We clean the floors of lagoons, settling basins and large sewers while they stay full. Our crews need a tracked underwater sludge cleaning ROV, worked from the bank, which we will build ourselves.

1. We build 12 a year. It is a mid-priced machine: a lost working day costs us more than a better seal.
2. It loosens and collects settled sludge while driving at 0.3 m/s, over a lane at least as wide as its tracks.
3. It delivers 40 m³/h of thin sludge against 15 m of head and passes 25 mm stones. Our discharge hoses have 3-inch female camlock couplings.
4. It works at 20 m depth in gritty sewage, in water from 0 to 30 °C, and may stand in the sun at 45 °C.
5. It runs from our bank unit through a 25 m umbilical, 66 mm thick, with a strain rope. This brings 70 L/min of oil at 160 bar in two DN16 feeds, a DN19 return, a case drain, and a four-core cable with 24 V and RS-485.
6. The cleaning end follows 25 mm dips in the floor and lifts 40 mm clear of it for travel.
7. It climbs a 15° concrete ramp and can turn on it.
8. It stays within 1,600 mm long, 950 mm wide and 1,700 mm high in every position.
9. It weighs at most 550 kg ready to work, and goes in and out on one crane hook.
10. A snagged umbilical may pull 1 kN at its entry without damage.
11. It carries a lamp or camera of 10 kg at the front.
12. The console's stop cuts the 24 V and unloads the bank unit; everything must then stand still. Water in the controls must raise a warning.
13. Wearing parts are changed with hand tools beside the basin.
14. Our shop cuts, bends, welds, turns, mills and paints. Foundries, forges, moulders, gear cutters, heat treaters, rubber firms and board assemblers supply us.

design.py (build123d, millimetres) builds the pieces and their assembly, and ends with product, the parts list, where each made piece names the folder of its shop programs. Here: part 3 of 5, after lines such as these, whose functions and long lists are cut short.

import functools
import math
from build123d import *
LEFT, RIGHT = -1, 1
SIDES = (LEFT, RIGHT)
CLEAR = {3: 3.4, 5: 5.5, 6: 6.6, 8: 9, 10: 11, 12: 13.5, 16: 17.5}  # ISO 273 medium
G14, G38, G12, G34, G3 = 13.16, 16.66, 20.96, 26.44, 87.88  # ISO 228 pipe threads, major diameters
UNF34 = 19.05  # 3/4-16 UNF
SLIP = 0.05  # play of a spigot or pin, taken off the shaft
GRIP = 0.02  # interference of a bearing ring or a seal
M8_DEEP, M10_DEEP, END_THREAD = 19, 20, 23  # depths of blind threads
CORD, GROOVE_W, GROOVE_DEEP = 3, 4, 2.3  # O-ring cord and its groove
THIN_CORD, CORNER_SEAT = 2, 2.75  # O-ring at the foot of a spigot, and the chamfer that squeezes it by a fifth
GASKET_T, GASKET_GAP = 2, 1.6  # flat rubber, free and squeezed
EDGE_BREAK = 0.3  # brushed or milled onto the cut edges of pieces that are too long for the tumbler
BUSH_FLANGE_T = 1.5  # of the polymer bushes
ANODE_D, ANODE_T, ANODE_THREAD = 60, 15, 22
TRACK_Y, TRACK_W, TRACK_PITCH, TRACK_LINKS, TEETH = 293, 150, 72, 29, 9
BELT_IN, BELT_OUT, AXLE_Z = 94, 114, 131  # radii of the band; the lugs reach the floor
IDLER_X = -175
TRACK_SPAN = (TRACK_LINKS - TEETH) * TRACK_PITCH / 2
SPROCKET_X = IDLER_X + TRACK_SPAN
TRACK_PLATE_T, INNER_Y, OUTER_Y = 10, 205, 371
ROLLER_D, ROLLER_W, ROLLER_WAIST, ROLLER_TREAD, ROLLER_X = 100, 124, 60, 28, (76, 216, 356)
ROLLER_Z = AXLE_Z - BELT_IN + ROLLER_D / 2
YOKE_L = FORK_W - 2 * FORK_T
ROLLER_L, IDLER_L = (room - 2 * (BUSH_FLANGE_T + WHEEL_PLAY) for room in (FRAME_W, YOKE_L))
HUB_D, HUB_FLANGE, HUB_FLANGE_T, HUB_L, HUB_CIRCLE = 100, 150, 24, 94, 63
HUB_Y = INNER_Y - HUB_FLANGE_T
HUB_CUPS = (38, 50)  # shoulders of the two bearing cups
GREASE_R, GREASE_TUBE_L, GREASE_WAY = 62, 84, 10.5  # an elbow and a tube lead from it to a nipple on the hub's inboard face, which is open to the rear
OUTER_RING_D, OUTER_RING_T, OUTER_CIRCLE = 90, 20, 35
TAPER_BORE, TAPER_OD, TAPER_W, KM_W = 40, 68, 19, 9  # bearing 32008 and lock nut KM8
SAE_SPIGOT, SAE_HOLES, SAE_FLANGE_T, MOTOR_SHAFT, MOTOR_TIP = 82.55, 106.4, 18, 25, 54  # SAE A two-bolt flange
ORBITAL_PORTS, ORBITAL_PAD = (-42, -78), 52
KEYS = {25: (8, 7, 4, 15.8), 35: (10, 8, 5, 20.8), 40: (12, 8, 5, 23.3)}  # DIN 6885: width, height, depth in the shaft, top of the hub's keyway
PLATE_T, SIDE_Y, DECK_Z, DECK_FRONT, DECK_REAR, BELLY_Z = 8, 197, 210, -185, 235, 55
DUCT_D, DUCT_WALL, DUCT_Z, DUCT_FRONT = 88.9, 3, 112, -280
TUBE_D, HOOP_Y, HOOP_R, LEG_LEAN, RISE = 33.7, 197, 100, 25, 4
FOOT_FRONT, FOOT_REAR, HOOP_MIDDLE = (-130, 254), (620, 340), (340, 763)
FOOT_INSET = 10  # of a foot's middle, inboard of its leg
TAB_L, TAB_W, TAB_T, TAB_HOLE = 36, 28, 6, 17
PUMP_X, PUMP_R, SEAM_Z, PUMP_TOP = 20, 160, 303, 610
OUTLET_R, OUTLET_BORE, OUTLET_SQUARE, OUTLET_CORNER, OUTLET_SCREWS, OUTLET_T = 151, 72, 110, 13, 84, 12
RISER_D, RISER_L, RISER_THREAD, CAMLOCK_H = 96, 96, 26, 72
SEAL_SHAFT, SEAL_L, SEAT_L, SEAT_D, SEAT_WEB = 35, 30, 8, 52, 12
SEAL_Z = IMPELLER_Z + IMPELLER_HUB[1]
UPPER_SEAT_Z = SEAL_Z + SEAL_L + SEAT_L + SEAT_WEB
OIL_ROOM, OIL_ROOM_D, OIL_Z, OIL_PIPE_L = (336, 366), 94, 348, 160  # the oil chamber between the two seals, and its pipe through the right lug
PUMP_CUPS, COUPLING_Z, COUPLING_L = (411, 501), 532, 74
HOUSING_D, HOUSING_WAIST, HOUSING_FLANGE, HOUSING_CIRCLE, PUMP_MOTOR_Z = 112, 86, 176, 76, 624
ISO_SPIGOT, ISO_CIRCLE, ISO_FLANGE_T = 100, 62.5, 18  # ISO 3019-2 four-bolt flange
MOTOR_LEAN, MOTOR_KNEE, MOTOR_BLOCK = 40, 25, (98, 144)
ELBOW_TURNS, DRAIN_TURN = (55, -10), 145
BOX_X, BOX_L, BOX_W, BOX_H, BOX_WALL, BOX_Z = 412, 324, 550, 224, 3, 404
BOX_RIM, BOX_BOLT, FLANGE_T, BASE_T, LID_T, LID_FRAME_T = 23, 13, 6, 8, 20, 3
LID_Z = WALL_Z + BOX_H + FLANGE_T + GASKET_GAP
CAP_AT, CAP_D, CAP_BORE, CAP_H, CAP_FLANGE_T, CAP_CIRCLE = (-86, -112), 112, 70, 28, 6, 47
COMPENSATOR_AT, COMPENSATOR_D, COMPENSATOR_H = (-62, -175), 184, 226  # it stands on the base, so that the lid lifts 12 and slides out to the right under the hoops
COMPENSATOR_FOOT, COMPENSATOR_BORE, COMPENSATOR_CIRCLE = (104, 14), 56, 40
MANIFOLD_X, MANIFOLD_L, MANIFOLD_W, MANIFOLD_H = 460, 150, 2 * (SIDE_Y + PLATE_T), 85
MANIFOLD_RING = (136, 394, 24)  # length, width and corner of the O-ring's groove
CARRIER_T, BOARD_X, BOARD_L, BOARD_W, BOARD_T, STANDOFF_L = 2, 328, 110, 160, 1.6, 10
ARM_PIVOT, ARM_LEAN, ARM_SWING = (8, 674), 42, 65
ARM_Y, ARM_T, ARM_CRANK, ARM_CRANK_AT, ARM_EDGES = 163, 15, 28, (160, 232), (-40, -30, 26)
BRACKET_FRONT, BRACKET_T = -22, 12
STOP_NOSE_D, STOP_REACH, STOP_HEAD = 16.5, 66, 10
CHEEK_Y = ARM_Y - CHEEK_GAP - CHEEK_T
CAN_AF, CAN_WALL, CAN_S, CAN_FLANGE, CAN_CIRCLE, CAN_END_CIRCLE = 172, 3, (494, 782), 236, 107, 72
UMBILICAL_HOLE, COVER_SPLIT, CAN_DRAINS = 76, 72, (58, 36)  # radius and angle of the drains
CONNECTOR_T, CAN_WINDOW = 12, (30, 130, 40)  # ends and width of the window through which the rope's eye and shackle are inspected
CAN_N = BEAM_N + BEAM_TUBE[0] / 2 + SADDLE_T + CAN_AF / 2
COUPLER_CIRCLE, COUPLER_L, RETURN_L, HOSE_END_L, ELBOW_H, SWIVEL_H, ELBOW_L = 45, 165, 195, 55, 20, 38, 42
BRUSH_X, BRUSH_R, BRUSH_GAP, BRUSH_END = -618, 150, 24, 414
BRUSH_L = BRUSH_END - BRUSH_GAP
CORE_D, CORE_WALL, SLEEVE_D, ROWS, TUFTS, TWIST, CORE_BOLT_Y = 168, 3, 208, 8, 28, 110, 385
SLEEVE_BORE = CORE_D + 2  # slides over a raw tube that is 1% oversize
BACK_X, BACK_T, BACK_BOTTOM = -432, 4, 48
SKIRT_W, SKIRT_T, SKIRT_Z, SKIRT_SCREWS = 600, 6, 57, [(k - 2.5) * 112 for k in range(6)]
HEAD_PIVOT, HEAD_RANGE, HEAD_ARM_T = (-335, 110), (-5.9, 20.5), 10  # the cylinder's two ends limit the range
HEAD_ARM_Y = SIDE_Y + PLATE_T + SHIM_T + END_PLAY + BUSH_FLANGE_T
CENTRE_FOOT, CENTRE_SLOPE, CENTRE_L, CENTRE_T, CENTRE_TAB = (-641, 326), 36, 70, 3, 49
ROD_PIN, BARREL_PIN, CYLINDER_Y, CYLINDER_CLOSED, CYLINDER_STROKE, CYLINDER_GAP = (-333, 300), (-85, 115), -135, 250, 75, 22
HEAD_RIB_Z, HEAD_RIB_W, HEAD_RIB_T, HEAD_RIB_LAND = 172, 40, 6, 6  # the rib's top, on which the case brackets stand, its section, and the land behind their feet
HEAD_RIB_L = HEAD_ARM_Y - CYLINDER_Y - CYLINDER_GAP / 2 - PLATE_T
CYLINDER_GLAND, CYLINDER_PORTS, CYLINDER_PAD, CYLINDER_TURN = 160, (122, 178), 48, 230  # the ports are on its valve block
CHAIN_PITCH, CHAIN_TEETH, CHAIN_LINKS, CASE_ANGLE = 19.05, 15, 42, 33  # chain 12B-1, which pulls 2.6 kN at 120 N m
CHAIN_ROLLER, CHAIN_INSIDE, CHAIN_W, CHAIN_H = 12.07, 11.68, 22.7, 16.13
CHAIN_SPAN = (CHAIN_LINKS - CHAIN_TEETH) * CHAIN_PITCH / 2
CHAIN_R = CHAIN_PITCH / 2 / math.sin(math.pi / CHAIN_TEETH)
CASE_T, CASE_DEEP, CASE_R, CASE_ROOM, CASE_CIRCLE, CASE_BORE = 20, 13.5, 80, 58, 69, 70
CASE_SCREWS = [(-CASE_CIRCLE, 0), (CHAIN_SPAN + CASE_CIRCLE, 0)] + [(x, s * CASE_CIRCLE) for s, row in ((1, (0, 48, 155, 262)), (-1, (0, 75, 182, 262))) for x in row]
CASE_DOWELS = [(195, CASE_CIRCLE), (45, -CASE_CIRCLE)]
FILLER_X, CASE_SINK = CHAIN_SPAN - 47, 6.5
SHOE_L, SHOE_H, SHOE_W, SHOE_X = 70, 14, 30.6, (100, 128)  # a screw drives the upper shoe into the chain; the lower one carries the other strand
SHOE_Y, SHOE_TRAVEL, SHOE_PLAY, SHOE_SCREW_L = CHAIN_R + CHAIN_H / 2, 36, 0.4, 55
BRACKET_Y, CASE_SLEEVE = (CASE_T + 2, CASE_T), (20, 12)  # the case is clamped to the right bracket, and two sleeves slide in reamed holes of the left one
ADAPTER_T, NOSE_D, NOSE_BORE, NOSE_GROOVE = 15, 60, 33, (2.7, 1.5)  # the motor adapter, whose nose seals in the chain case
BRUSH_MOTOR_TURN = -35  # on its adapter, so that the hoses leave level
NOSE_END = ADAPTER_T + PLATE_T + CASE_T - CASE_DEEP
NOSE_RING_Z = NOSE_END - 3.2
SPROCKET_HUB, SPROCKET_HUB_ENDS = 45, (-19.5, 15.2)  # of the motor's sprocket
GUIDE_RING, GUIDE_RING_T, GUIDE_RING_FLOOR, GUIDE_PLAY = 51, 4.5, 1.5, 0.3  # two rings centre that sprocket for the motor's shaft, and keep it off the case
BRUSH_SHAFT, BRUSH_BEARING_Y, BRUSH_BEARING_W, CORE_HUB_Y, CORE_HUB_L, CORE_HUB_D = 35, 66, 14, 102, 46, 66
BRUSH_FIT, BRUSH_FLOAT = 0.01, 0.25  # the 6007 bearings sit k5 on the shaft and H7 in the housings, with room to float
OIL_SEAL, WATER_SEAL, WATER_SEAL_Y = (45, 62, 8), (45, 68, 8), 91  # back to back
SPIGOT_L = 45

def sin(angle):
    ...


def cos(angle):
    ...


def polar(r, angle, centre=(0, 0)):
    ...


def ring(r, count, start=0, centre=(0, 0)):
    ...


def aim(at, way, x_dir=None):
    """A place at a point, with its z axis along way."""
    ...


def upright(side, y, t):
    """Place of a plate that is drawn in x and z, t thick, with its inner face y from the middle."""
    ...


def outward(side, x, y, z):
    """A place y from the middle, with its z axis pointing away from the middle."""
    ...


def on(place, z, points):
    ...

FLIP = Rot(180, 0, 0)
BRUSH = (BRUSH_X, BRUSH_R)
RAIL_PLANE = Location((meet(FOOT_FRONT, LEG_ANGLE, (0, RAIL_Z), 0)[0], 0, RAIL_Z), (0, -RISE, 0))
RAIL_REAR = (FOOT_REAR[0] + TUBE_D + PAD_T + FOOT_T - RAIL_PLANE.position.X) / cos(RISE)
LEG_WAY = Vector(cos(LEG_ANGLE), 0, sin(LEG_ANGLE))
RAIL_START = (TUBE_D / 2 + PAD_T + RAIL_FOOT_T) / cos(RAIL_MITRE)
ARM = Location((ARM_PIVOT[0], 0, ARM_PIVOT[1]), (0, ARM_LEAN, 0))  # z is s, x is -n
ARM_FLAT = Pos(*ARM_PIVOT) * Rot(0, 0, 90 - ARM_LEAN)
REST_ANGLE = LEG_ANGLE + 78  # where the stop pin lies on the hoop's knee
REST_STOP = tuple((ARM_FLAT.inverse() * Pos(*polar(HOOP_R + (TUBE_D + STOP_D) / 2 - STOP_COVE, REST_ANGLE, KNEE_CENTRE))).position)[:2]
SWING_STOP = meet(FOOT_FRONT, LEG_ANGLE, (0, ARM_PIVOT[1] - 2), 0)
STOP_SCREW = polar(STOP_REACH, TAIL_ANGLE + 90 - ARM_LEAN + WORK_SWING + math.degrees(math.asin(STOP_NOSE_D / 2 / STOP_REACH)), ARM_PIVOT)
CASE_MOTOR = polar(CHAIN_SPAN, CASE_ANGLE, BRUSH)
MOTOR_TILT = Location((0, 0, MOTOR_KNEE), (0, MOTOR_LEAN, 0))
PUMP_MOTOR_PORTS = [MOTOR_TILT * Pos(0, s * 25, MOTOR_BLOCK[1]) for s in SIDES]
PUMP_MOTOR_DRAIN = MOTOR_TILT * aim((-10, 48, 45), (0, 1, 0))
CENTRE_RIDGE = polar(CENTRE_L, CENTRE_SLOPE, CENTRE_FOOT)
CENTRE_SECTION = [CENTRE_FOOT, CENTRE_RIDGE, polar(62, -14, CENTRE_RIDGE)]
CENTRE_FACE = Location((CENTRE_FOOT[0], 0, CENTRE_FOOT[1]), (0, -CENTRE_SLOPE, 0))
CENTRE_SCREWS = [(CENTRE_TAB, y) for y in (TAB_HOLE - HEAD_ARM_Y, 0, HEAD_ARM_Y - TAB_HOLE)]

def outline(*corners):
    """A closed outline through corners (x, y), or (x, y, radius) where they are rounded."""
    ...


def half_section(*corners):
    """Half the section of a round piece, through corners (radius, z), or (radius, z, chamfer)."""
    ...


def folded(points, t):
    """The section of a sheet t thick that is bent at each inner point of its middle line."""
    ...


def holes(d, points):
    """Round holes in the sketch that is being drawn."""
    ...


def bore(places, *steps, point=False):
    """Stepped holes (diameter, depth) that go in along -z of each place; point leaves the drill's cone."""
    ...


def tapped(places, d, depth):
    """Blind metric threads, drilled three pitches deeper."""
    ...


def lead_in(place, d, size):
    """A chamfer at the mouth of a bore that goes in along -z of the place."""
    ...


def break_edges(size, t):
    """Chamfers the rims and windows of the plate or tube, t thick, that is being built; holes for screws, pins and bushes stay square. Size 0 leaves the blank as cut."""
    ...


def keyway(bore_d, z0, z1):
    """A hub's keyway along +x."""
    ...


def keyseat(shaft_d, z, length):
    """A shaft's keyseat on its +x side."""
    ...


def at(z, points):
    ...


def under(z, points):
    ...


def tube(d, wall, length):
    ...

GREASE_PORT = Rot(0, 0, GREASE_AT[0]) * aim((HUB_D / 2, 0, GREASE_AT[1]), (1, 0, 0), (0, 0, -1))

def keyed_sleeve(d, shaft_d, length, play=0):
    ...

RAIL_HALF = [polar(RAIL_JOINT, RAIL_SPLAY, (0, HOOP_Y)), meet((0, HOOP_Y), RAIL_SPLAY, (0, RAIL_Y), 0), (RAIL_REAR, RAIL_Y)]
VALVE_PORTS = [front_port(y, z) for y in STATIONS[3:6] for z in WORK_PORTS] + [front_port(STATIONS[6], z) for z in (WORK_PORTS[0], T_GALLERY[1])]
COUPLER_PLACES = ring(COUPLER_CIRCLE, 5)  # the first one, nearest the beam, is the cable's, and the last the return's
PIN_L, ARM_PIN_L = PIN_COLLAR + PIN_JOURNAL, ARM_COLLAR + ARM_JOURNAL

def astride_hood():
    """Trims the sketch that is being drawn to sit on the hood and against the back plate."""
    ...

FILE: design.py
def make_head_rib(edge=EDGE_BREAK):
    with BuildPart() as rib:  # bridges the back plate's slot under the chain case, and ties both case brackets to the inner lug and the right arm
        with BuildSketch():
            Rectangle(HEAD_RIB_W, HEAD_RIB_L, align=(Align.MIN, Align.MAX))
        extrude(amount=HEAD_RIB_T)
        break_edges(edge, HEAD_RIB_T)
    return rib.part


HOUSING_SCREWS = [polar(CASE_CIRCLE, angle) for angle in (75, 150, 210, 285)]  # in the rim of the chain case
CASE_BOLTS = [(CHAIN_SPAN - 30, s * CASE_CIRCLE) for s in (1, -1)]


def on_case(x, y):
    """A point of the chain case, as the brackets see it."""
    return polar(y, CASE_ANGLE + 90, polar(x, CASE_ANGLE, BRUSH))


def bracket_outline():
    nose = polar(-CENTRE_T / 2, CENTRE_SLOPE + 90, CENTRE_FOOT)  # its front edge carries the centre plate
    rear = [(*on_case(CHAIN_SPAN + x, y), r) for x, y, r in ((-45, 86, 30), (-8, 86, 16), (-8, -86, 16))]
    sole = [(BACK_X + HEAD_RIB_W - HEAD_RIB_LAND, HEAD_RIB_Z), (BACK_X - 10, HEAD_RIB_Z)]  # welded to the rib on the side away from the chain case
    add(outline((-618, 310), polar(30, CENTRE_SLOPE, nose), polar(CENTRE_L - 4, CENTRE_SLOPE, nose), (-520, 338, 40), *rear, *sole, (-560, 200)))
    astride_hood()


def make_case_bracket_left():
    with BuildPart() as bracket:
        with BuildSketch():
            bracket_outline()
            holes(22, [on_case(FILLER_X, 0)])
            holes(CASE_SLEEVE[0], [on_case(*p) for p in CASE_BOLTS])
        extrude(amount=PLATE_T)
    return bracket.part


def make_case_bracket_right():
    with BuildPart() as bracket:
        with BuildSketch():
            bracket_outline()
            holes(NOSE_D + 2, [CASE_MOTOR])
            holes(CLEAR[12], [on_case(*p) for p in CASE_BOLTS])
        extrude(amount=PLATE_T)
    return bracket.part


def make_bracket_bridge():
    front, rear, left, right = CENTRE_TAB - TAB_W / 2, CENTRE_TAB + TAB_W / 2, -BRACKET_Y[0], BRACKET_Y[1]
    with BuildPart() as bridge:  # takes the centre plate's middle screw
        with BuildSketch():
            add(outline((front, left), (rear, left), (rear, right), (front, right)))
            holes(6, CENTRE_SCREWS[1:2])
        extrude(amount=TAB_T)
    return bridge.part


def make_case_sleeve():
    r, length, hole = (CASE_SLEEVE[0] - SLIP) / 2, CASE_SLEEVE[1], 6.5
    with BuildPart() as sleeve:  # close in its bracket, and loose on its bolt to suit the weldment
        revolve(half_section((hole, 0), (r, 0, 0.5), (r, length, 0.5), (hole, length)), Axis.Z)
    return sleeve.part


def make_hood_centre_plate(edge=EDGE_BREAK):
    with BuildPart() as plate:
        extrude(Plane.XZ * folded(CENTRE_SECTION, CENTRE_T), HEAD_ARM_Y - 0.5, both=True)
        bore(on(CENTRE_FACE, CENTRE_T / 2, CENTRE_SCREWS), (CLEAR[6], CENTRE_T))
        break_edges(edge, CENTRE_T)
    return plate.part


LAMP_BOLTS = [(-26, 20), (26, 20)]


def make_accessory_bracket():
    with BuildPart() as bracket:
        with BuildSketch():
            add(outline((-42, 0), (42, 0), (42, 33, 8), (-42, 33, 8)))
            holes(8, LAMP_BOLTS)
        extrude(amount=PLATE_T)
    return bracket.part


def make_suction_spigot():
    return tube(DUCT_D, DUCT_WALL, SPIGOT_L)


def skirt_strip(bottom, t, edge=0):
    with BuildPart() as strip:
        with BuildSketch():
            add(outline(*[(s * SKIRT_W / 2, z, 3) for s, z in ((-1, bottom), (1, bottom), (1, SKIRT_Z + 11), (-1, SKIRT_Z + 11))]))
            holes(CLEAR[6], [(y, SKIRT_Z) for y in SKIRT_SCREWS])
        extrude(amount=t)
        break_edges(edge, t)
    return strip.part


def make_floor_skirt():
    return skirt_strip(3, SKIRT_T)


def make_skirt_strip(edge=EDGE_BREAK):
    return skirt_strip(SKIRT_Z - 11, CENTRE_T, edge)


def two_circles(r0, r1, span):
    """Two circles on the x axis with their tangents."""
    lean = 90 + math.degrees(math.asin((r1 - r0) / span))
    with BuildSketch(mode=Mode.PRIVATE) as shape:
        with BuildLine():
            a, b = CenterArc((0, 0), r0, lean, 360 - 2 * lean), CenterArc((span, 0), r1, -lean, 2 * lean)
            Line(a @ 1, b @ 0)
            Line(b @ 1, a @ 0)
        make_face()
    return shape.sketch


def case_outline(r):
    with BuildSketch(mode=Mode.PRIVATE) as shape:
        with Locations((CHAIN_SPAN / 2, 0)):
            SlotCenterToCenter(CHAIN_SPAN, 2 * r)
    return shape.sketch


# The recesses that guide the shoes: middle, length and height
SHOE_BEDS = [((x, s * (SHOE_Y + (SHOE_H - travel) / 2)), SHOE_L + SHOE_PLAY, SHOE_H + travel) for x, s, travel in zip(SHOE_X, (1, -1), (SHOE_TRAVEL, SHOE_PLAY))]
SHOE_DEEP, SHOE_CORNER = (SHOE_W + SHOE_PLAY) / 2, 5.5
TENSIONER = aim((SHOE_X[0], CASE_R, 8), (0, 1, 0))
RING_SEATS = [SPROCKET_HUB_ENDS[0] - GUIDE_PLAY - GUIDE_RING_FLOOR, SPROCKET_HUB_ENDS[1] + GUIDE_PLAY + GUIDE_RING_FLOOR]


def case_half(way):
    """Half of the oil-filled chain case: its joint face, laid in flange sealant, is z = 0; its outer face lies toward way."""
    with BuildPart(mode=Mode.PRIVATE) as half:
        extrude(case_outline(CASE_R), CASE_T, dir=(0, 0, way))
        break_edges(EDGE_BREAK, CASE_T)
        extrude(case_outline(CASE_ROOM), CASE_DEEP, dir=(0, 0, way), mode=Mode.SUBTRACT)
        with BuildSketch():
            for middle, long, high in SHOE_BEDS:
                with Locations(middle):
                    RectangleRounded(long, high, SHOE_CORNER)
        extrude(amount=SHOE_DEEP, dir=(0, 0, way), mode=Mode.SUBTRACT)
        with BuildSketch():
            Circle(CASE_BORE / 2)
            for d, points in ((6, HOUSING_SCREWS), (CLEAR[12], CASE_BOLTS), (5, CASE_DOWELS)):
                with Locations(*points):
                    Circle(d / 2)
        extrude(amount=CASE_T, dir=(0, 0, way), mode=Mode.SUBTRACT)
        lead_in(aim((0, 0, way * CASE_T), (0, 0, way)), CASE_BORE, CORNER_SEAT)
    return half.part


def make_chain_case_left():
    with BuildPart() as half:
        add(case_half(1))
        bore(at(CASE_T, CASE_SCREWS), (11, CASE_SINK), (CLEAR[6], CASE_T))
        bore(at(CASE_T, [(FILLER_X, 0)]), (G14, CASE_T))  # oil filler
        bore(under(0, [(CHAIN_SPAN, 0)]), (GUIDE_RING, RING_SEATS[1]))
        bore([TENSIONER], (8, CASE_R - SHOE_Y - SHOE_H))
    return half.part


def make_chain_case_right():
    with BuildPart() as half:
        add(case_half(-1))
        bore(at(0, CASE_SCREWS), (6, CASE_T))
        bore(at(0, [(CHAIN_SPAN, 0)]), (NOSE_D, CASE_T))
        lead_in(Pos(CHAIN_SPAN, 0, -CASE_T) * FLIP, NOSE_D, 1)
    return half.part


def shoe_outline():
    half = SHOE_L / 2
    return outline((-half, SHOE_H, SHOE_CORNER), (-half, 5, 2), (12 - half, 0, 20), (half - 12, 0, 20), (half, 5, 2), (half, SHOE_H, SHOE_CORNER))


def make_chain_shoe():
    with BuildPart() as shoe:  # the link plates slide on its face at y = 0
        extrude(shoe_outline(), SHOE_W / 2, both=True)
    return shoe.part


def make_sprocket_guide_ring():
    r, pilot = GUIDE_RING / 2 + 2 * GRIP, SPROCKET_HUB / 2 + GUIDE_PLAY
    with BuildPart() as piece:
        revolve(half_section((NOSE_BORE / 2, 0), (r, 0, 0.5), (r, GUIDE_RING_T), (pilot, GUIDE_RING_T, 0.5), (pilot, GUIDE_RING_FLOOR), (NOSE_BORE / 2, GUIDE_RING_FLOOR)), Axis.Z)
    return piece.part


def sae_flange():
    with BuildSketch(mode=Mode.PRIVATE) as flange:
        with PolarLocations(0, 2, 90):
            add(two_circles(49, 13, SAE_HOLES / 2))
        holes(CLEAR[12], ring(SAE_HOLES / 2, 2, 90))
    return flange.sketch


ADAPTER_BLANK, ADAPTER_PLATE = 180, (100, 164, 20)  # the turned blank, and the width, length and corner milled from it
ADAPTER_BOLTS = [(CHAIN_SPAN - x, -y) for x, y in CASE_BOLTS]
NOSE_SEAT = ADAPTER_T + PLATE_T + CASE_T + RING_SEATS[0]

def adapter_blank():
    r, seat, (wide, deep) = (NOSE_D - SLIP) / 2, SAE_SPIGOT / 2 + 0.025, NOSE_GROOVE
    low, high = NOSE_RING_Z - wide / 2, NOSE_RING_Z + wide / 2
    with BuildPart(mode=Mode.PRIVATE) as blank:
        revolve(half_section((seat, 0, CORNER_SEAT), (ADAPTER_BLANK / 2, 0), (ADAPTER_BLANK / 2, ADAPTER_T), (r, ADAPTER_T), (r, low), (r - deep, low), (r - deep, high), (r, high), (r, NOSE_END, 0.5),
                             (GUIDE_RING / 2, NOSE_END, 0.5), (GUIDE_RING / 2, NOSE_SEAT), (NOSE_BORE / 2, NOSE_SEAT), (NOSE_BORE / 2, 7), (seat, 7)), Axis.Z)
    return blank.part


def make_motor_adapter():
    with BuildPart() as adapter:
        add(adapter_blank())
        with BuildSketch():
            RectangleRounded(*ADAPTER_PLATE)
            holes(CLEAR[12], ADAPTER_BOLTS)
            holes(12, ring(SAE_HOLES / 2, 2, 90 + BRUSH_MOTOR_TURN))
        extrude(amount=NOSE_END, mode=Mode.INTERSECT)
    return adapter.part


BRUSH_HOUSING_L, BRUSH_HOUSING_D = CORE_HUB_Y + 5 - CASE_T, 2 * CASE_CIRCLE + 14


def make_brush_bearing_housing():
    r, flange, seat, cup = (CASE_BORE - SLIP) / 2, BRUSH_HOUSING_D / 2, BRUSH_BEARING_Y - BRUSH_FLOAT - CASE_T, (OIL_SEAL[1] + BRUSH_FIT) / 2
    mouth, shoulder = WATER_SEAL[1] / 2, WATER_SEAL_Y - CASE_T
    with BuildPart() as housing:  # the core's hub turns in its mouth as a labyrinth, packed with grease
        revolve(half_section((27, -5), (r, -5, 0.5), (r, 0), (flange, 0, 0.5), (flange, 12, 1), (40, 12), (40, BRUSH_HOUSING_L, 1), (mouth, BRUSH_HOUSING_L, 1), (mouth, shoulder), (cup, shoulder, 0.5), (cup, seat), (27, seat)), Axis.Z)
        bore(at(12, HOUSING_SCREWS), (CLEAR[6], 12))
    return housing.part


BRUSH_SHAFT_END, BRUSH_KEY_Y, BRUSH_KEY_L, CHAIN_KEY_L = CORE_HUB_Y + CORE_HUB_L - 1, CORE_HUB_Y + CORE_HUB_L / 2, 36, 32


def make_brush_shaft():
    r, end = (BRUSH_SHAFT + BRUSH_FIT) / 2, BRUSH_SHAFT_END
    with BuildPart() as shaft:
        revolve(half_section((0, -end), (r, -end, 1), (r, -BRUSH_BEARING_Y), (20, -BRUSH_BEARING_Y, 0.5), (20, BRUSH_BEARING_Y, 0.5), (r, BRUSH_BEARING_Y), (r, end, 1), (0, end)), Axis.Z)
        keyseat(40, 0, CHAIN_KEY_L)
        for side in SIDES:
            keyseat(BRUSH_SHAFT, side * BRUSH_KEY_Y, BRUSH_KEY_L)
        tapped([Pos(0, 0, end), Pos(0, 0, -end) * FLIP], 10, END_THREAD)
    return shaft.part


def make_seal_sleeve():
    r, length = (BRUSH_SHAFT + SLIP) / 2, CORE_HUB_Y - BRUSH_BEARING_Y - BRUSH_BEARING_W
    with BuildPart() as sleeve:  # the lip seals' track, changed when it is worn
        revolve(half_section((r, 0, CORNER_SEAT), (22.5, 0, 0.3), (22.5, length, 1), (r, length, 0.5)), Axis.Z)
    return sleeve.part


def make_core_hub():
    return keyed_sleeve(CORE_HUB_D, BRUSH_SHAFT, CORE_HUB_L, SLIP)


def make_core_disc():
    with BuildPart() as disc:
        with BuildSketch():
            Circle(CORE_D / 2 - CORE_WALL - 0.15)
            holes(CORE_HUB_D + 0.3, [(0, 0)])
            holes(16, ring(56, 4, 45))
        extrude(amount=PLATE_T)
    return disc.part


def make_brush_core():
    with BuildPart() as core:
        add(tube(CORE_D, CORE_WALL, BRUSH_L))
        break_edges(EDGE_BREAK, CORE_WALL)
        bore([aim((CORE_D / 2, 0, CORE_BOLT_Y - BRUSH_GAP), (1, 0, 0))], (CLEAR[8], CORE_D))
    return core.part


CYLINDER_PIN_L = CYLINDER_GAP + 2 * PLATE_T + 0.5


def make_cylinder_pin():
    r = (16 - SLIP) / 2
    with BuildPart() as pin:
        revolve(half_section((0, 5), (12, 5, 1), (12, 0), (r, 0), (r, -CYLINDER_PIN_L, 1), (0, -CYLINDER_PIN_L)), Axis.Z)
        tapped(under(-CYLINDER_PIN_L, [(0, 0)]), 8, 16)
    return pin.part


# ---------------------------------------------------------------- bought parts

UP = (Align.CENTER, Align.CENTER, Align.MIN)
ACROSS_FLATS = {6: 10, 8: 13, 10: 16, 12: 18, 16: 24, 20: 30}
HEX_HEAD, NUT_H, NYLOC_H = {6: 4, 8: 5.3, 10: 6.4, 12: 7.5, 16: 10}, {6: 5.2, 8: 6.8, 10: 8.4, 12: 10.8, 16: 14.8, 20: 18}, {6: 7, 8: 9.2, 10: 11.4, 12: 14.4}
CAP_HEAD, HEX_KEY = {3: 5.5, 6: 10, 8: 13, 10: 16, 12: 18}, {3: 2.5, 6: 5, 8: 6, 10: 8, 12: 10}
WASHER = {10: (10.5, 20, 2)}


def hexagon(af, z0, z1, mode=Mode.ADD):
    with BuildSketch(Plane.XY.offset(z0), mode=Mode.PRIVATE) as flats:
        RegularPolygon(af / 2, 6, major_radius=False)
    extrude(flats.sketch, z1 - z0, dir=(0, 0, 1), mode=mode)


def rounds(*steps):
    """Cylinders (diameter, from z, to z) on the z axis."""
    for d, z0, z1 in steps:
        with Locations((0, 0, z0)):
            Cylinder(d / 2, z1 - z0, align=UP)


@functools.cache
def make_fastener(size):
    """Screws bear on z = 0 and point to -z; nuts and washers stand on z = 0."""
    standard, thread = size.split()[:2]
    d, _, length = thread[1:].partition("x")
    d, length = int(d), int(length or 0)
    with BuildPart() as piece:
        if length:
            revolve(half_section((0, 0), (0, -length), (d / 2, -length, min(0.6, d / 8)), (d / 2, 0)), Axis.Z)
        if standard == "ISO4762":
            revolve(half_section((0, 0), (CAP_HEAD[d] / 2, 0), (CAP_HEAD[d] / 2, d, d / 12), (0, d)), Axis.Z)
            hexagon(HEX_KEY[d], 0.45 * d, d, mode=Mode.SUBTRACT)
        elif standard == "ISO10642":
            revolve(half_section((0, 0), (1.12 * d, 0), (d / 2, -0.62 * d), (0, -0.62 * d)), Axis.Z)
            hexagon(HEX_KEY[d - 2], -0.44 * d, 0, mode=Mode.SUBTRACT)
        elif standard == "ISO7380":
            revolve(Plane.XZ * outline((0, 0), (0.875 * d, 0), (0.875 * d, 0.1 * d), (0.62 * d, 0.55 * d, 0.4 * d), (0, 0.55 * d)), Axis.Z)
            hexagon(0.62 * d, 0.2 * d, 0.55 * d, mode=Mode.SUBTRACT)
        elif standard == "ISO4017":
            hexagon(ACROSS_FLATS[d], 0, HEX_HEAD[d])
        elif standard == "ISO4035":
            hexagon(ACROSS_FLATS[d], 0, d / 2)
            Hole(d / 2)
        elif standard == "ISO7089":
            add(tube(WASHER[d][1], (WASHER[d][1] - WASHER[d][0]) / 2, WASHER[d][2]))
        else:
            hexagon(ACROSS_FLATS[d], 0, NUT_H[d])
            if standard == "ISO7040":
                rounds((0.92 * ACROSS_FLATS[d], NUT_H[d], NYLOC_H[d]))
            Hole(d / 2)
    return piece.part


def annulus(inside, outside, z0, z1):
    with BuildPart() as piece:
        revolve(half_section((inside / 2, z0), (outside / 2, z0), (outside / 2, z1), (inside / 2, z1)), Axis.Z)
    return piece.part


def make_lip_seal(d, outside, w):
    """Rotary shaft seal, with the oversize of its rubber rim; its open side faces -z."""
    r, big = d / 2, outside / 2 + 0.04
    with BuildPart() as seal:
        revolve(half_section((big, 0), (big, w), (r + 1.5, w), (r, w - 0.6), (r + 1.4, w - 2), (r, 2), (r + 1.6, 0.4), (r + 2.8, 0.4), (r + 2.8, w - 2), (big - 2, w - 2), (big - 2, 0)), Axis.Z)
    return seal.part


def make_taper_cup():
    with BuildPart() as cup:
        revolve(half_section((28.3, 0), (TAPER_OD / 2, 0, 1), (TAPER_OD / 2, 14.5), (31.9, 14.5)), Axis.Z)
    return cup.part


def make_taper_cone():
    with BuildPart() as cone:  # with its rollers and cage
        revolve(half_section((TAPER_BORE / 2, 0), (23.5, 0), (23.5, 2), (28.75, 2), (32.1, 15.5), (26.5, 16.5), (26.5, TAPER_W), (TAPER_BORE / 2, TAPER_W, 1)), Axis.Z)
    return cone.part


def make_ball_bearing_ring(inner):
    """The inner ring of a 6007 with its balls, or its outer ring."""
    with BuildPart() as piece:
        add(annulus(*((BRUSH_SHAFT, 45.5) if inner else (45.7, OIL_SEAL[1])), 0, BRUSH_BEARING_W))
        with Locations((0, 0, BRUSH_BEARING_W / 2)):
            Torus(24.25, 4 if inner else 4.1, mode=Mode.ADD if inner else Mode.SUBTRACT)
    return piece.part


def make_bearing_nut():
    with BuildPart() as nut:
        revolve(half_section((20, 0), (25, 0), (29, 2.3), (29, KM_W), (20, KM_W)), Axis.Z)
        with PolarLocations(29, 4):
            Box(5, 6, 30, mode=Mode.SUBTRACT)
    return nut.part


def make_key(shaft_d, length):
    """Parallel key, as it lies in a shaft along z."""
    w, high, deep, _ = KEYS[shaft_d]
    with BuildPart() as key:
        with BuildSketch(Plane.YZ.offset(shaft_d / 2 - deep)):
            SlotOverall(length, w, rotation=90)
        extrude(amount=high)
    return key.part


def make_o_ring(r, cord=CORD):
    with BuildPart() as piece:
        Torus(r, cord / 2)
    return piece.part


def corner_rings(d, places):
    """O-rings in the chamfers of bores that go in along -z of each place."""
    inset = CORNER_SEAT * (1 - cos(45))
    return [place * Pos(0, 0, -inset) * make_o_ring(d / 2 + inset, THIN_CORD) for place in places]


def make_grommet(hole):
    r, lip = hole / 2, 3
    with BuildPart() as grommet:
        revolve(half_section((r - 5, -lip, 1.5), (r + 4, -lip, 1), (r + 4, 0), (r, 0), (r, PLATE_T), (r + 4, PLATE_T), (r + 4, PLATE_T + lip, 1), (r - 5, PLATE_T + lip, 1.5)), Axis.Z)
    return grommet.part


LEVEL_LEAD = aim((*polar(COMPENSATOR_D / 2, 116), 90), (*polar(1, 116), 0))


def make_compensator():
    (foot_d, high), r, room = COMPENSATOR_FOOT, COMPENSATOR_D / 2, COMPENSATOR_BORE / 2
    with BuildPart() as unit:  # the box's 36 L of oil shrink 0.8 L from 30 to 0 degrees and grow 1 L from 10 to 50, which leaves 0.8 L for leaks; its spring keeps them over the water's pressure
        revolve(half_section((room, 0), (foot_d / 2, 0, 1), (foot_d / 2, high), (r, high, 3), (r, COMPENSATOR_H, 6), (8, COMPENSATOR_H), (8, COMPENSATOR_H - 10), (0, COMPENSATOR_H - 10), (0, 30), (room, 30)), Axis.Z)
        bore(under(0, ring(COMPENSATOR_CIRCLE, 4, 45)), (6, 16))
        with Locations(LEVEL_LEAD):
            Cylinder(6, 20)
    return unit.part


def make_port_fitting(flats, d, length):
    """A filter, valve or coupling on a G1/4 stud."""
    with BuildPart() as fitting:
        rounds((G14, -8, 0), (d, 6, length))
        hexagon(flats, 0, 6)
    return fitting.part


def make_anode():
    with BuildPart() as anode:
        revolve(half_section((4.25, 0), (ANODE_D / 2, 0), (ANODE_D / 2, ANODE_T, 4), (4.25, ANODE_T)), Axis.Z)
    return anode.part


def make_grease_nipple():
    with BuildPart() as nipple:
        rounds((6, -5.5, 0), (4, 3, 6))
        hexagon(7, 0, 3)
        with Locations((0, 0, 7.25)):
            Sphere(3.25)
    return nipple.part


GREASE_CUBE = 5  # half the side of the elbow's body


def make_grease_elbow():
    high = GREASE_R - HUB_D / 2
    with BuildPart() as elbow:  # its socket faces +x
        rounds((6, -5.5, 0))
        Box(2 * GREASE_CUBE, 2 * GREASE_CUBE, high + GREASE_CUBE, align=UP)
        bore([aim((GREASE_CUBE, 0, high), (1, 0, 0))], (6, 7))
    return elbow.part


def make_grease_tube():
    with BuildPart() as piece:
        rounds((6, -5.5, 0), (8, 0, GREASE_TUBE_L - 7))
        hexagon(9, GREASE_TUBE_L - 7, GREASE_TUBE_L)
        bore(at(GREASE_TUBE_L, [(0, 0)]), (6, 7), (3, GREASE_TUBE_L + 6))
    return piece.part


OIL_NUT_H = 7


def make_oil_nut(high, deep):
    """The lock nut or the cap of the oil pipe."""
    with BuildPart() as nut:
        hexagon(19, 0, high)
        bore(under(0, [(0, 0)]), (G14, deep))
    return nut.part


def make_manifold_o_ring():
    with BuildPart() as piece:
        with BuildSketch(mode=Mode.PRIVATE) as path:
            RectangleRounded(*MANIFOLD_RING)
        way = path.sketch.wire()
        with BuildSketch(Plane(way @ 0, z_dir=way % 0)):
            Circle(CORD / 2)
        sweep(path=way)
    return piece.part


def make_flanged_bush(d, outside, length, flange):
    with BuildPart() as bush:  # its flange stands on z = 0
        revolve(half_section((d / 2, BUSH_FLANGE_T), (flange / 2, BUSH_FLANGE_T), (flange / 2, 0), (outside / 2, 0), (outside / 2, -length), (d / 2, -length)), Axis.Z)
    return bush.part


def make_dowel():
    with BuildPart() as pin:
        revolve(half_section((0, 0), (2.5, 0, 0.5), (2.5, 24, 0.5), (0, 24)), Axis.Z)
    return pin.part


def make_end_cap():
    with BuildPart() as cap:
        revolve(half_section((0, 0), (17.5, 0, 0.5), (17.5, -8), (15.5, -8), (15.5, -2), (0, -2)), Axis.Z)
    return cap.part


def belt_place(s):
    """The place s along the belt's pitch line from the top of the sprocket, rearward; y points out of the belt."""
    arc = TEETH * TRACK_PITCH / 2
    s %= 2 * (arc + TRACK_SPAN)
    end, s = (Pos(), s) if s < arc + TRACK_SPAN else (Pos(-TRACK_SPAN, 0) * Rot(0, 0, 180), s - arc - TRACK_SPAN)
    return end * Rot(0, 0, -180 * min(s / arc, 1)) * Pos(max(s - arc, 0), 0)


def make_track_belt():
    half, first = TRACK_W / 2, TRACK_PITCH / 2
    with BuildPart(mode=Mode.PRIVATE) as lug:
        for r, long, z0, z1 in ((BELT_OUT - 4, 54, 15, half - 0.5), (AXLE_Z, 24, 22, half - 12)):
            with BuildSketch(Plane.XZ.offset(-r)):
                with Locations((0, (z0 + z1) / 2)):
                    Rectangle(long, z1 - z0)
        loft(ruled=True)
    guide = extrude(Plane.XY.offset(16) * outline((-14, BELT_IN + 3), (-6, BELT_IN - 16), (6, BELT_IN - 16), (14, BELT_IN + 3)), 14, dir=(0, 0, 1), mode=Mode.PRIVATE)
    with BuildPart() as belt:  # drawn about the sprocket's axis
        with BuildSketch():
            with Locations((-TRACK_SPAN / 2, 0)):
                SlotCenterToCenter(TRACK_SPAN, 2 * BELT_OUT)
                SlotCenterToCenter(TRACK_SPAN, 2 * BELT_IN, mode=Mode.SUBTRACT)
        extrude(amount=half, both=True)
        stations = [first + k * TRACK_PITCH for k in range(TRACK_LINKS)]
        add([belt_place(s + (0.5 + 0.14 * k) * TRACK_PITCH) * Rot(0, 90 + 90 * k, 0) * lug.part for s in stations for k in SIDES]
            + [belt_place(s + TRACK_PITCH / 2) * Rot(0, turn, 0) * guide for s in stations for turn in (0, 180)])
        with Locations(*[belt_place(s) * Pos(0, (BELT_IN + BELT_OUT) / 2) for s in stations]):
            Box(36, 34, 27, mode=Mode.SUBTRACT)  # for the sprocket's teeth
    return belt.part


def orbital_ports():
    return [aim((-ORBITAL_PAD, 0, z), (-1, 0, 0)) for z in ORBITAL_PORTS]


def make_orbital_motor(length):
    with BuildPart() as motor:  # its flange bears on z = 0
        extrude(sae_flange(), SAE_FLANGE_T, dir=(0, 0, -1))
        rounds((SAE_SPIGOT - SLIP, 0, 6), (82, -96, -SAE_FLANGE_T), (86, -length, -96))
        with Locations((-ORBITAL_PAD / 2, 0, -60)):
            Box(ORBITAL_PAD, 48, 68)
        bore(at(6, [(0, 0)]), (28.6, 20), (36, 96))
        bore(orbital_ports(), (G38, 14))
    return motor.part


def make_motor_shaft():
    """The output shaft of an orbital motor, with its key."""
    with BuildPart() as shaft:
        rounds((35.9, -89.9, -14.1), (28.5, -14.1, 8), (MOTOR_SHAFT - 0.02, 8, MOTOR_TIP))
        add(Pos(0, 0, MOTOR_TIP - 20) * make_key(MOTOR_SHAFT, 32))
    return shaft.part


def make_pump_motor():
    low, high = MOTOR_BLOCK
    with BuildPart() as motor:  # bent-axis piston motor
        with BuildSketch():
            RectangleRounded(118, 118, 14)
            holes(CLEAR[10], ring(ISO_CIRCLE, 4, 45))
        extrude(amount=ISO_FLANGE_T)
        rounds((ISO_SPIGOT - SLIP, -8, 0), (94, ISO_FLANGE_T, MOTOR_KNEE + 2))
        with Locations(MOTOR_TILT):
            Sphere(45)
            Cone(44, 36, low, align=UP)
            with Locations((0, 0, low)):
                Box(74, 92, high - low, align=UP)
            for z, r in ((22, 44), (50, 41.5)):  # the housing's bands
                with Locations((0, 0, z)):
                    Cylinder(r, 3)
            with Locations((-10, 0, 45)):  # the drain's bosses
                Cylinder(12, 96, rotation=(90, 0, 0))
            with Locations(Rot(0, 0, 20)):  # the stepped rib down its front
                for reach, wide, z0, z1 in ((46, 20, -16, 16), (46, 34, 16, 44)):
                    with Locations((-reach, 0, z0)):
                        Box(12, wide, z1 - z0, align=(Align.MIN, Align.CENTER, Align.MIN))
            with Locations(aim((*polar(40, 184), -3), (*polar(1, 184), 0))):  # the bleed screw on its boss
                Cylinder(10, 8, align=UP)
                Cylinder(4, 11, align=UP)
            with Locations(*[aim((-37, y, (low + high) / 2), (-1, 0, 0)) for y in (-20, 20)]):
                Cylinder(13, 8)
        bore([MOTOR_TILT * aim((-41, y, (low + high) / 2), (-1, 0, 0)) for y in (-20, 20)], (10, 4))
        bore(under(-8, [(0, 0)]), (28.6, 12), (36, 50))
        bore(at(90, ring(ISO_CIRCLE, 4, 45)), (19, 90 - ISO_FLANGE_T))
        bore(PUMP_MOTOR_PORTS, (G12, 16))
        bore([PUMP_MOTOR_DRAIN], (G14, 13))
        with Locations((0, 0, -8)):
            Box(200, 200, 40, align=(Align.CENTER, Align.CENTER, Align.MAX), mode=Mode.SUBTRACT)
        with Locations((0, 0, -8)):
            add(annulus(ISO_SPIGOT - SLIP, 200, 0, 8), mode=Mode.SUBTRACT)
    return motor.part


def make_pump_motor_shaft():
    with BuildPart() as shaft:
        rounds((35.9, -41.9, -4.1), (28.5, -4.1, 17.8), (MOTOR_SHAFT - 0.02, 17.8, 58))
        add(Pos(0, 0, 38) * make_key(MOTOR_SHAFT, 32))
    return shaft.part


def make_seal_head():
    with BuildPart() as head:  # rubber bellows, spring and face ring
        revolve(half_section((SEAL_SHAFT / 2, 0), (25, 0), (25, 4), (22, 4), (22, 18), (25, 18), (25, 26), (22.5, 26), (22.5, SEAL_L), (18.5, SEAL_L), (18.5, 20), (SEAL_SHAFT / 2, 20)), Axis.Z)
    return head.part


SEAT_CUP = 2.5


def make_seat_cup():
    r, inner, floor = SEAT_D / 2 + 0.35, SEAT_D / 2 - SEAT_CUP, SEAL_L + SEAT_L
    with BuildPart() as cup:  # the rubber round the seal's seat, drawn free: its bore in the plate squeezes it
        revolve(half_section((inner, SEAL_L + 1), (r, SEAL_L + 1), (r, floor, 0.8), (20, floor), (20, floor - 1.5), (inner, floor - 1.5)), Axis.Z)
    return cup.part


def make_camlock():
    with BuildPart() as adapter:  # 3-inch male camlock, MIL-C-27487
        revolve(Plane.XZ * outline((37, -22), (G3 / 2, -22), (G3 / 2, 0), (45.7, 0), (45.7, 38, 2), (39, 44, 5), (39, 57, 5), (45.7, 63, 2), (45.7, CAMLOCK_H, 2), (37, CAMLOCK_H)), Axis.Z)
        with BuildSketch():
            RegularPolygon(RISER_D / 2 - 1, 8, major_radius=False)
            holes(80, [(0, 0)])
        extrude(amount=18)
    return adapter.part


EYES = {10: (17, 25, 25, 10), 20: (30, 40, 40, 16)}  # DIN 580: shank, collar, eye and the ring's thickness


def make_eye_bolt(d):
    shank, collar, hole, thick = EYES[d]
    with BuildPart() as eye:
        rounds((d, -shank, 0), (collar, 0, 0.8 * thick))
        with Locations(Location((0, 0, hole / 2 + thick + 1), (0, 90, 0))):
            Torus((hole + thick) / 2, thick / 2)
    return eye.part


def make_screw_plug(thread, length=12):
    with BuildPart() as plug:
        rounds((thread, -length, 0), (thread + 5, 0, 3))
        hexagon(0.47 * thread, -3, 3, mode=Mode.SUBTRACT)
    return plug.part


def make_drain_plug():
    with BuildPart() as plug:
        rounds((G14, -11, 3))
        hexagon(19, 3, 11)
    return plug.part


STUD_THREAD, BULKHEAD_THREAD = 13, 32  # the umbilical's hoses screw onto the longer one, inside the connection housing


def make_quick_coupling(thread_l):
    with BuildPart() as coupling:
        rounds((G12, -thread_l, 0), (22, 12, 30), (32, 30, 72), (26, 72, 95), (20, 110, 116), (24, 130, COUPLER_L))
        for z0, z1 in ((0, 12), (95, 110), (116, 130)):
            hexagon(27, z0, z1)
        Hole(6)
    return coupling.part


def make_return_coupling(thread_l):
    with BuildPart() as coupling:
        rounds((G34, -thread_l, 0), (28, 12, 40), (42, 40, 90), (34, 90, 115), (25, 130, 136), (31, 150, RETURN_L))
        for z0, z1 in ((0, 12), (115, 130), (136, 150)):
            hexagon(32, z0, z1)
        Hole(9)
    return coupling.part


def make_hose_end():
    with BuildPart() as end:
        rounds((G38, -12, 0), (17, 8, 12), (21, 26, HOSE_END_L))
        hexagon(22, 0, 8)
        hexagon(22, 12, 26)
        Hole(4.5)
    return end.part


def ferrule(thread, high):
    """The bend and the ferrule of an elbow, which points along +y."""
    with Locations(Location((0, 0, high), (-90, 0, 0))):
        Sphere(thread / 2 + 1)
        rounds((thread - 1, 0, 16), (thread + 2, 16, ELBOW_L))


def make_small_hose_elbow():
    with BuildPart() as elbow:
        rounds((G14, -11, 0), (G14, 8, ELBOW_H))
        hexagon(G14 + 6, 0, 8)
        ferrule(G14, ELBOW_H)
    return elbow.part


NIPPLE_THREAD = (9, 19)  # where the swivel nut grips the port adapter


def make_port_adapter():
    with BuildPart() as adapter:
        rounds((G12, -11, NIPPLE_THREAD[1]))
        hexagon(27, 0, 8)
        Hole(5)
    return adapter.part


def make_large_hose_elbow():
    low, high = NIPPLE_THREAD
    with BuildPart() as elbow:  # only its swivel nut is turned
        hexagon(27, low, high + 5)
        rounds((16, high + 5, SWIVEL_H))
        ferrule(G12, SWIVEL_H)
        bore(under(low, [(0, 0)]), (G12, high - low))
    return elbow.part


CONNECTOR_L = 110


def make_subsea_connector():
    with BuildPart() as connector:
        rounds((16, -14, 0), (18, 10, 26), (25, 26, 68), (17, 68, CONNECTOR_L))
        hexagon(22, 0, 10)
    return connector.part


def make_cable_coupler():
    with BuildPart() as coupler:  # the umbilical's moulded plug mates with its inner end under water
        add(make_subsea_connector())
        rounds((13, -36, -14))
    return coupler.part


COILS = (14, 58)


def make_cartridge(coils):
    with BuildPart() as valve:
        nose = [(12.65, -56, -47), (14.23, -47, -33), (15.83, -33, -10.5)] if coils else [(12.65, -29, -19), (15.83, -19, -10.5)]
        rounds(*nose, (UNF34, -10.5, 0), (13, 10, 110 if coils else 46))
        hexagon(22, 0, 10)
        hexagon(19, *((102, 108) if coils else (32, 38)))
        for z in coils:
            rounds((36, z, z + 42))
            with Locations((-22, 0, z + 30)):
                Box(16, 18, 14)
    return valve.part


def make_sensor(thread, d, high):
    with BuildPart() as sensor:
        rounds((thread, -9, 0), (d, 10, high))
        hexagon(d, 0, 10)
    return sensor.part


def make_leak_probe():
    with BuildPart() as probe:
        rounds((8, -7, 0), (12, 10, 26))
        hexagon(12, 0, 10)
        with Locations(*under(-7, ring(2, 2))):
            Cylinder(0.75, 1.5, align=UP)  # the electrodes
    return probe.part


def cylinder_eye(x, way):
    with BuildPart(mode=Mode.PRIVATE) as eye:
        with BuildSketch(Plane.XZ):
            with Locations((x, 0)):
                Circle(16)
            with Locations((x + way * 10, 0)):
                Rectangle(20, 25.6)
            holes(16.2, [(x, 0)])
        extrude(amount=10, both=True)
    return eye.part


def make_cylinder_barrel():
    front, gland = CYLINDER_CLOSED - 32, CYLINDER_GLAND
    with BuildPart() as barrel:  # along +x
        revolve(Plane.XY * outline((20, 0), (20, 19), (22, 21), (front - 2, 21), (front, 19), (front, 10.05), (gland, 10.05), (gland, 16), (34, 16), (34, 0)), Axis.X)
        with Locations((sum(CYLINDER_PORTS) / 2, 0, 17)):  # the valve block, and its pipe to the cylinder's foot
            Box(88, 30, CYLINDER_PAD - 17, align=UP)
        with Locations((38, 0, 17)):
            Cylinder(9, 16, align=UP)
        with Locations(aim((38, 0, 27), (1, 0, 0))):
            rounds((8, 0, 70))
        with Locations(*[aim((x, -15, 32), (0, -1, 0)) for x in CYLINDER_PORTS]):
            Cylinder(9, 12, align=UP)
        bore(at(CYLINDER_PAD, [(x, 0) for x in CYLINDER_PORTS]), (G14, 12))
        add(cylinder_eye(0, 1))
    return barrel.part


def make_cylinder_rod():
    piston = CYLINDER_GLAND - CYLINDER_STROKE
    with BuildPart() as rod:
        revolve(Plane.XY * outline((34, 0), (34, 15.95), (piston, 15.95), (piston, 10), (CYLINDER_CLOSED - 18, 10), (CYLINDER_CLOSED - 18, 0)), Axis.X)
        add(cylinder_eye(CYLINDER_CLOSED, -1))
    return rod.part


def make_chain_sprocket(bore_d, hub_d, low, high):
    with BuildPart() as sprocket:
        with BuildSketch():
            Circle(CHAIN_R + 3.6)
            with PolarLocations(CHAIN_R + 4, CHAIN_TEETH, 90):
                SlotCenterToCenter(8, CHAIN_ROLLER + 0.15, mode=Mode.SUBTRACT)
        extrude(amount=0.475 * CHAIN_INSIDE, both=True)
        rounds((hub_d, low, high))
        Hole(bore_d / 2)
        lead_in(Pos(0, 0, low) * FLIP, bore_d, 1)
        keyway(bore_d, low, high)
    return sprocket.part


SET_SCREW = aim((0, 30, 10), (0, 1, 0))


def make_brush_sprocket():
    with BuildPart() as sprocket:
        add(make_chain_sprocket(40, 60, -14, 14))
        bore([SET_SCREW], (6, 11))
    return sprocket.part


def make_set_screw():
    with BuildPart() as screw:
        revolve(half_section((0, 0), (0, -10), (3, -10, 1), (3, 0)), Axis.Z)
        hexagon(3, -3.5, 0, mode=Mode.SUBTRACT)
    return screw.part


def make_roller_chain():
    run, arc, pins = CHAIN_SPAN / CHAIN_PITCH, CHAIN_TEETH / 2, []
    for k in range(CHAIN_LINKS // 2):
        x, y = (k * CHAIN_PITCH, CHAIN_R) if k < run else polar(CHAIN_R, 90 - 180 * (k - run) / arc, (CHAIN_SPAN, 0))
        pins += [(x, y), (CHAIN_SPAN - x, -y)]
    with BuildPart() as chain:
        for z in (-CHAIN_W / 2, CHAIN_INSIDE / 2):
            with BuildSketch(Plane.XY.offset(z)):
                with Locations((CHAIN_SPAN / 2, 0)):
                    SlotCenterToCenter(CHAIN_SPAN, 2 * CHAIN_R + CHAIN_H)
                    SlotCenterToCenter(CHAIN_SPAN, 2 * CHAIN_R - CHAIN_H, mode=Mode.SUBTRACT)
            extrude(amount=(CHAIN_W - CHAIN_INSIDE) / 2)
        with Locations(*pins):
            Cylinder(CHAIN_ROLLER / 2, CHAIN_INSIDE + 0.2)
    return chain.part


def make_brush_sleeve_left():
    root, step = SLEEVE_D / 2 - 2, (BRUSH_L - 16) / TUFTS
    with BuildPart(mode=Mode.PRIVATE) as tuft:  # a pair of tufts side by side, as one solid
        for r, wide, long in ((root, 18, step - 4), (math.sqrt(BRUSH_R ** 2 - 22 ** 2), 44, step - 1)):
            with BuildSketch(Plane.YZ.offset(r)):
                Rectangle(wide, long)
        loft(ruled=True)
    along = [8 + step * (k + 0.5) for k in range(TUFTS)]
    bolt = CORE_BOLT_Y - BRUSH_GAP
    with BuildPart() as brush:  # its rows of bristles sweep toward the middle
        add(tube(SLEEVE_D, (SLEEVE_D - SLEEVE_BORE) / 2, BRUSH_L))
        bore([aim((s * SLEEVE_D / 2, 0, bolt), (s, 0, 0)) for s in SIDES], (22, 2), (CLEAR[8], 25))
        add([Pos(0, 0, z) * Rot(0, 0, 360 * (row + 0.5) / ROWS + TWIST * (z - bolt) / BRUSH_L) * tuft.part for row in range(ROWS) for z in along], clean=False)
    return brush.part


HOSE_FROM, HOSE_D, CUFF_L, HOSE_FOLDS = BACK_X + SPIGOT_L, DUCT_D + 11, 36, 6


def make_suction_hose():
    fold = (DUCT_FRONT - HOSE_FROM) / HOSE_FOLDS / 2
    skin = [(HOSE_D / 2 + 4 * (k % 2), k * fold) for k in range(2 * HOSE_FOLDS + 1)]
    with BuildPart() as hose:  # the corrugated length between its two cuffs
        revolve(half_section(*skin, *[(r - (HOSE_D - DUCT_D) / 2, z) for r, z in skin[::-1]]), Axis.Z)
    return hose.part


def make_hose_clip():
    with BuildPart() as clip:
        add(annulus(HOSE_D, HOSE_D + 1.6, -10, 10))
        with Locations((HOSE_D / 2 + 6.4, 0, 0)):
            Box(12, 34, 14)
    return clip.part


# ---------------------------------------------------------------- assembly

FASTENERS = {
    "Hub screw": "ISO4762 M10x30", "Sprocket screw": "ISO4762 M10x35", "Track motor bolt": "ISO4762 M12x30", "Inner frame screw": "ISO10642 M10x30", "Outer frame screw": "ISO10642 M10x30",
    "Yoke screw": "ISO10642 M10x25", "Tension screw": "ISO4017 M16x120", "Tension nut": "ISO4032 M16", "Cover screw": "ISO7380 M10x16", "Track bolt": "ISO4017 M10x20", "Track bolt washer": "ISO7089 M10",
    "Outer ring screw": "ISO10642 M8x25", "Cap screw": "ISO4762 M6x35", "Support bolt": "ISO4017 M8x16", "Manifold bolt": "ISO4017 M10x25", "Tie-down bolt": "ISO4017 M8x16", "Foot bolt": "ISO4017 M8x20", "Rail bolt": "ISO4017 M8x16", "Guard screw": "ISO7380 M6x8",
    "Casing screw": "ISO4017 M12x40", "Pump bolt": "ISO4017 M10x25", "Wear plate screw": "ISO10642 M8x25", "Seal plate screw": "ISO10642 M8x25", "Impeller screw": "ISO4017 M10x20", "Bearing housing screw": "ISO4762 M10x30",
    "Pump motor screw": "ISO4762 M10x30", "Outlet bolt": "ISO4017 M8x25", "Base screw": "ISO4762 M8x25", "Lower flange screw": "ISO4762 M6x25", "Lid screw": "ISO4762 M6x40", "Lid nut": "ISO7040 M6",
    "Compensator screw": "ISO4762 M6x20", "Board screw": "ISO4762 M3x6", "Pivot screw": "ISO4017 M12x25", "Arm pin screw": "ISO10642 M12x25", "Arm pin nut": "ISO7040 M12", "Saddle bolt": "ISO4017 M10x130", "Saddle nut": "ISO7040 M10",
    "Connector plate screw": "ISO4762 M6x20", "Housing flange bolt": "ISO4017 M8x30", "Housing flange nut": "ISO7040 M8", "Centre plate screw": "ISO4017 M6x10", "Accessory bolt": "ISO4017 M8x12",
    "Skirt screw": "ISO7380 M6x25", "Skirt nut": "ISO7040 M6", "Case screw": "ISO4762 M6x25", "Brush housing screw": "ISO4762 M6x25", "Brush motor bolt": "ISO4762 M12x30", "Case bolt": "ISO4762 M12x90", "Case nut": "ISO4032 M12",
    "Core screw": "ISO4017 M10x20", "Sleeve bolt": "ISO7380 M8x35", "Sleeve nut": "ISO7040 M8", "Keeper screw": "ISO4017 M8x16", "Shoe screw": f"ISO4017 M8x{SHOE_SCREW_L}", "Probe nut": "ISO4035 M8",
    "Ear screw": "ISO4017 M6x10", "Rope eye nut": "ISO4032 M20", "Anode screw": "ISO4017 M8x35", "Anode nut": "ISO7040 M8"}


def screws(name, places):
    return [place * make_fastener(FASTENERS[name]) for place in places]


def lay(piece, places):
    return [place * piece for place in places]


def along_y(side, y, points, way=1):
    """Places y from the middle at points (x, z), whose z axes point outward, or inward if way is -1."""
    return [outward(side, x, y, z) * (Pos() if way > 0 else FLIP) for x, z in points]


if __name__ == "__main__":
    near = Location(Plane.XZ)
    hubs = [outward(s, SPROCKET_X, HUB_Y, AXLE_Z) for s in SIDES]
    grease_elbows = [hub * GREASE_PORT for hub in hubs]
    grease_tubes = [elbow * aim((GREASE_CUBE, 0, GREASE_R - HUB_D / 2), (1, 0, 0)) for elbow in grease_elbows]
    outer_rings = [outward(s, SPROCKET_X, OUTER_Y - OUTER_RING_T, AXLE_Z) for s in SIDES]
    wheel_spots = [(IDLER_X, AXLE_Z, IDLER_L)] + [(x, ROLLER_Z, ROLLER_L) for x in ROLLER_X]
    wheels = [(outward(s, x, TRACK_Y, z), w) for s in SIDES for x, z, w in wheel_spots]
    wheel_seats = [place * end * Pos(0, 0, w / 2) for place, w in wheels for end in (Pos(), FLIP)]
    forks = [outward(s, IDLER_X, TRACK_Y, AXLE_Z) for s in SIDES]
    fork_arms = [fork * end * Pos(0, 0, YOKE_L / 2) for fork in forks for end in (Pos(), FLIP)]
    pump = Location((PUMP_X, 0, 0))
    pump_motor = pump * Pos(0, 0, PUMP_MOTOR_Z)
    oil_pipe = pump * aim((0, OIL_ROOM_D / 2 - 1, OIL_Z), (0, 1, 0))
    outlet = Location((PUMP_X - OUTLET_R, 0, PUMP_TOP + GASKET_GAP))
    tapers = [hub * end for hub in hubs for end in (Pos(0, 0, HUB_CUPS[1]), Pos(0, 0, HUB_CUPS[0]) * FLIP)] + [pump * Pos(0, 0, PUMP_CUPS[0]) * FLIP, pump * Pos(0, 0, PUMP_CUPS[1])]
    face_seals = [pump * Pos(0, 0, UPPER_SEAT_Z + SEAT_L + SEAL_L) * FLIP, pump * Pos(0, 0, SEAL_Z)]
    feet = [Location((x, s * (HOOP_Y - FOOT_INSET), z), (0, lean, 0)) for s in SIDES for (x, z), lean in ((FOOT_FRONT, LEG_LEAN), (FOOT_REAR, 0))]
    rail_feet, rail_ends = [], []
    for s in SIDES:
        leg, joint = ((RAIL_PLANE * Pos(x, s * y)).position for x, y in ((0, HOOP_Y), RAIL_HALF[0]))
        way = (joint - leg).normalized()
        square = (way - LEG_WAY * way.dot(LEG_WAY)).normalized()
        rail_feet.append(aim(leg + way * RAIL_START, square, LEG_WAY))
        rail_ends.append(aim(joint, -way, square - way * square.dot(way)))

    feet += [aim((RAIL_PLANE * Pos(RAIL_REAR, s * HOOP_Y)).position - (TUBE_D / 2, 0, 0), (1, 0, 0), (0, 0, 1)) for s in SIDES]
    box = Location((BOX_X, 0, BOX_Z))
    manifold = Location((MANIFOLD_X, 0, BOX_Z))
    lid_top = box * Pos(0, 0, LID_Z + LID_T - BOX_Z)
    cap = lid_top * Pos(*CAP_AT, GASKET_GAP)
    compensator = box * Pos(*COMPENSATOR_AT, BASE_T + GASKET_GAP)
    carrier = Location((BOARD_X, 0, BOX_Z + BASE_T))
    can = ARM * Pos(-CAN_N, 0, 0)
    arm_sides = [upright(s, ARM_Y, 0) * ARM_FLAT for s in SIDES]
    rest_stop = tuple((ARM_FLAT * Pos(*REST_STOP)).position)[:2]
    stop_pins = [aim((rest_stop[0], s * (ARM_Y + ARM_T), rest_stop[1]), (0, s, 0), (-cos(REST_ANGLE), 0, -sin(REST_ANGLE))) for s in SIDES]
    stop_cheek = Pos(*SWING_STOP) * Rot(0, 0, math.degrees(math.atan2(STOP_SCREW[1] - SWING_STOP[1], STOP_SCREW[0] - SWING_STOP[0])))
    stop_screws = [p for s in SIDES for p in along_y(s, CHEEK_Y - STOP_HEAD, [STOP_SCREW])]
    arm_pins, head_pins = ([p for s in SIDES for p in along_y(s, y, [pivot], -1)] for y, pivot in ((HOOP_Y - BRACKET_T / 2, ARM_PIVOT), (SIDE_Y + PLATE_T + PIN_L, HEAD_PIVOT)))
    can_cover = can * Location((0, 0, CAN_S[1] + PLATE_T), (0, 0, COVER_SPLIT))
    connector_face = can * Pos(0, 0, CAN_S[0] - CONNECTOR_T)
    couplers = [place * FLIP for place in on(connector_face, 0, COUPLER_PLACES)]
    case = near * Pos(*BRUSH) * Rot(0, 0, CASE_ANGLE)  # its z axis points to the left
    halves = [case, case * FLIP]
    adapter = case * Pos(CHAIN_SPAN, 0, -CASE_T - PLATE_T - ADAPTER_T) * Rot(0, 0, 180)
    brush_motor = adapter * Rot(0, 0, BRUSH_MOTOR_TURN)
    seal_sleeves = [half * Pos(0, 0, BRUSH_BEARING_Y + BRUSH_BEARING_W) for half in halves]
    sleeve_bolts = [half * aim((0, 0, CORE_BOLT_Y), (s, 0, 0)) for half in halves for s in SIDES]
    cylinder_l = math.dist(ROD_PIN, BARREL_PIN)
    cylinder_way = Vector(ROD_PIN[0] - BARREL_PIN[0], 0, ROD_PIN[1] - BARREL_PIN[1]).normalized()
    cylinder = aim((BARREL_PIN[0], CYLINDER_Y, BARREL_PIN[1]), (cylinder_way.Z, 0, -cylinder_way.X), cylinder_way)
    lug_y = (-CYLINDER_Y - CYLINDER_GAP / 2 - PLATE_T, -CYLINDER_Y + CYLINDER_GAP / 2)
    cylinder_pins = along_y(LEFT, lug_y[0], (BARREL_PIN, ROD_PIN), -1)
    hose_axis = aim((0, 0, DUCT_Z), (1, 0, 0), (0, 0, 1))
    cuffs = [hose_axis * Pos(0, 0, x) for x in (DUCT_FRONT + CUFF_L / 2, HOSE_FROM - CUFF_L / 2)]
    clips = [cuffs[0], cuffs[1] * Rot(0, 0, 180)]  # the front clip's bolt lies below, clear of the head's rib, and is reached from the side
    wall_back = Location(Plane.YZ.offset(BACK_X - BACK_T))
    skirt_face = SKIRT_T + CENTRE_T
    ridge = Location((CENTRE_RIDGE[0], 0, CENTRE_RIDGE[1]), (0, 14, 0)) * Pos(6, 0, CENTRE_T / 2) * Location(Plane.YZ)
    hose_ends = [manifold * p for p in VALVE_PORTS] + [m * p for m in (*hubs, brush_motor) for p in orbital_ports()]
    small_elbows = [cylinder * Pos(x, 0, CYLINDER_PAD) * Rot(0, 0, CYLINDER_TURN) for x in CYLINDER_PORTS] + [pump_motor * PUMP_MOTOR_DRAIN * Rot(0, 0, DRAIN_TURN)]
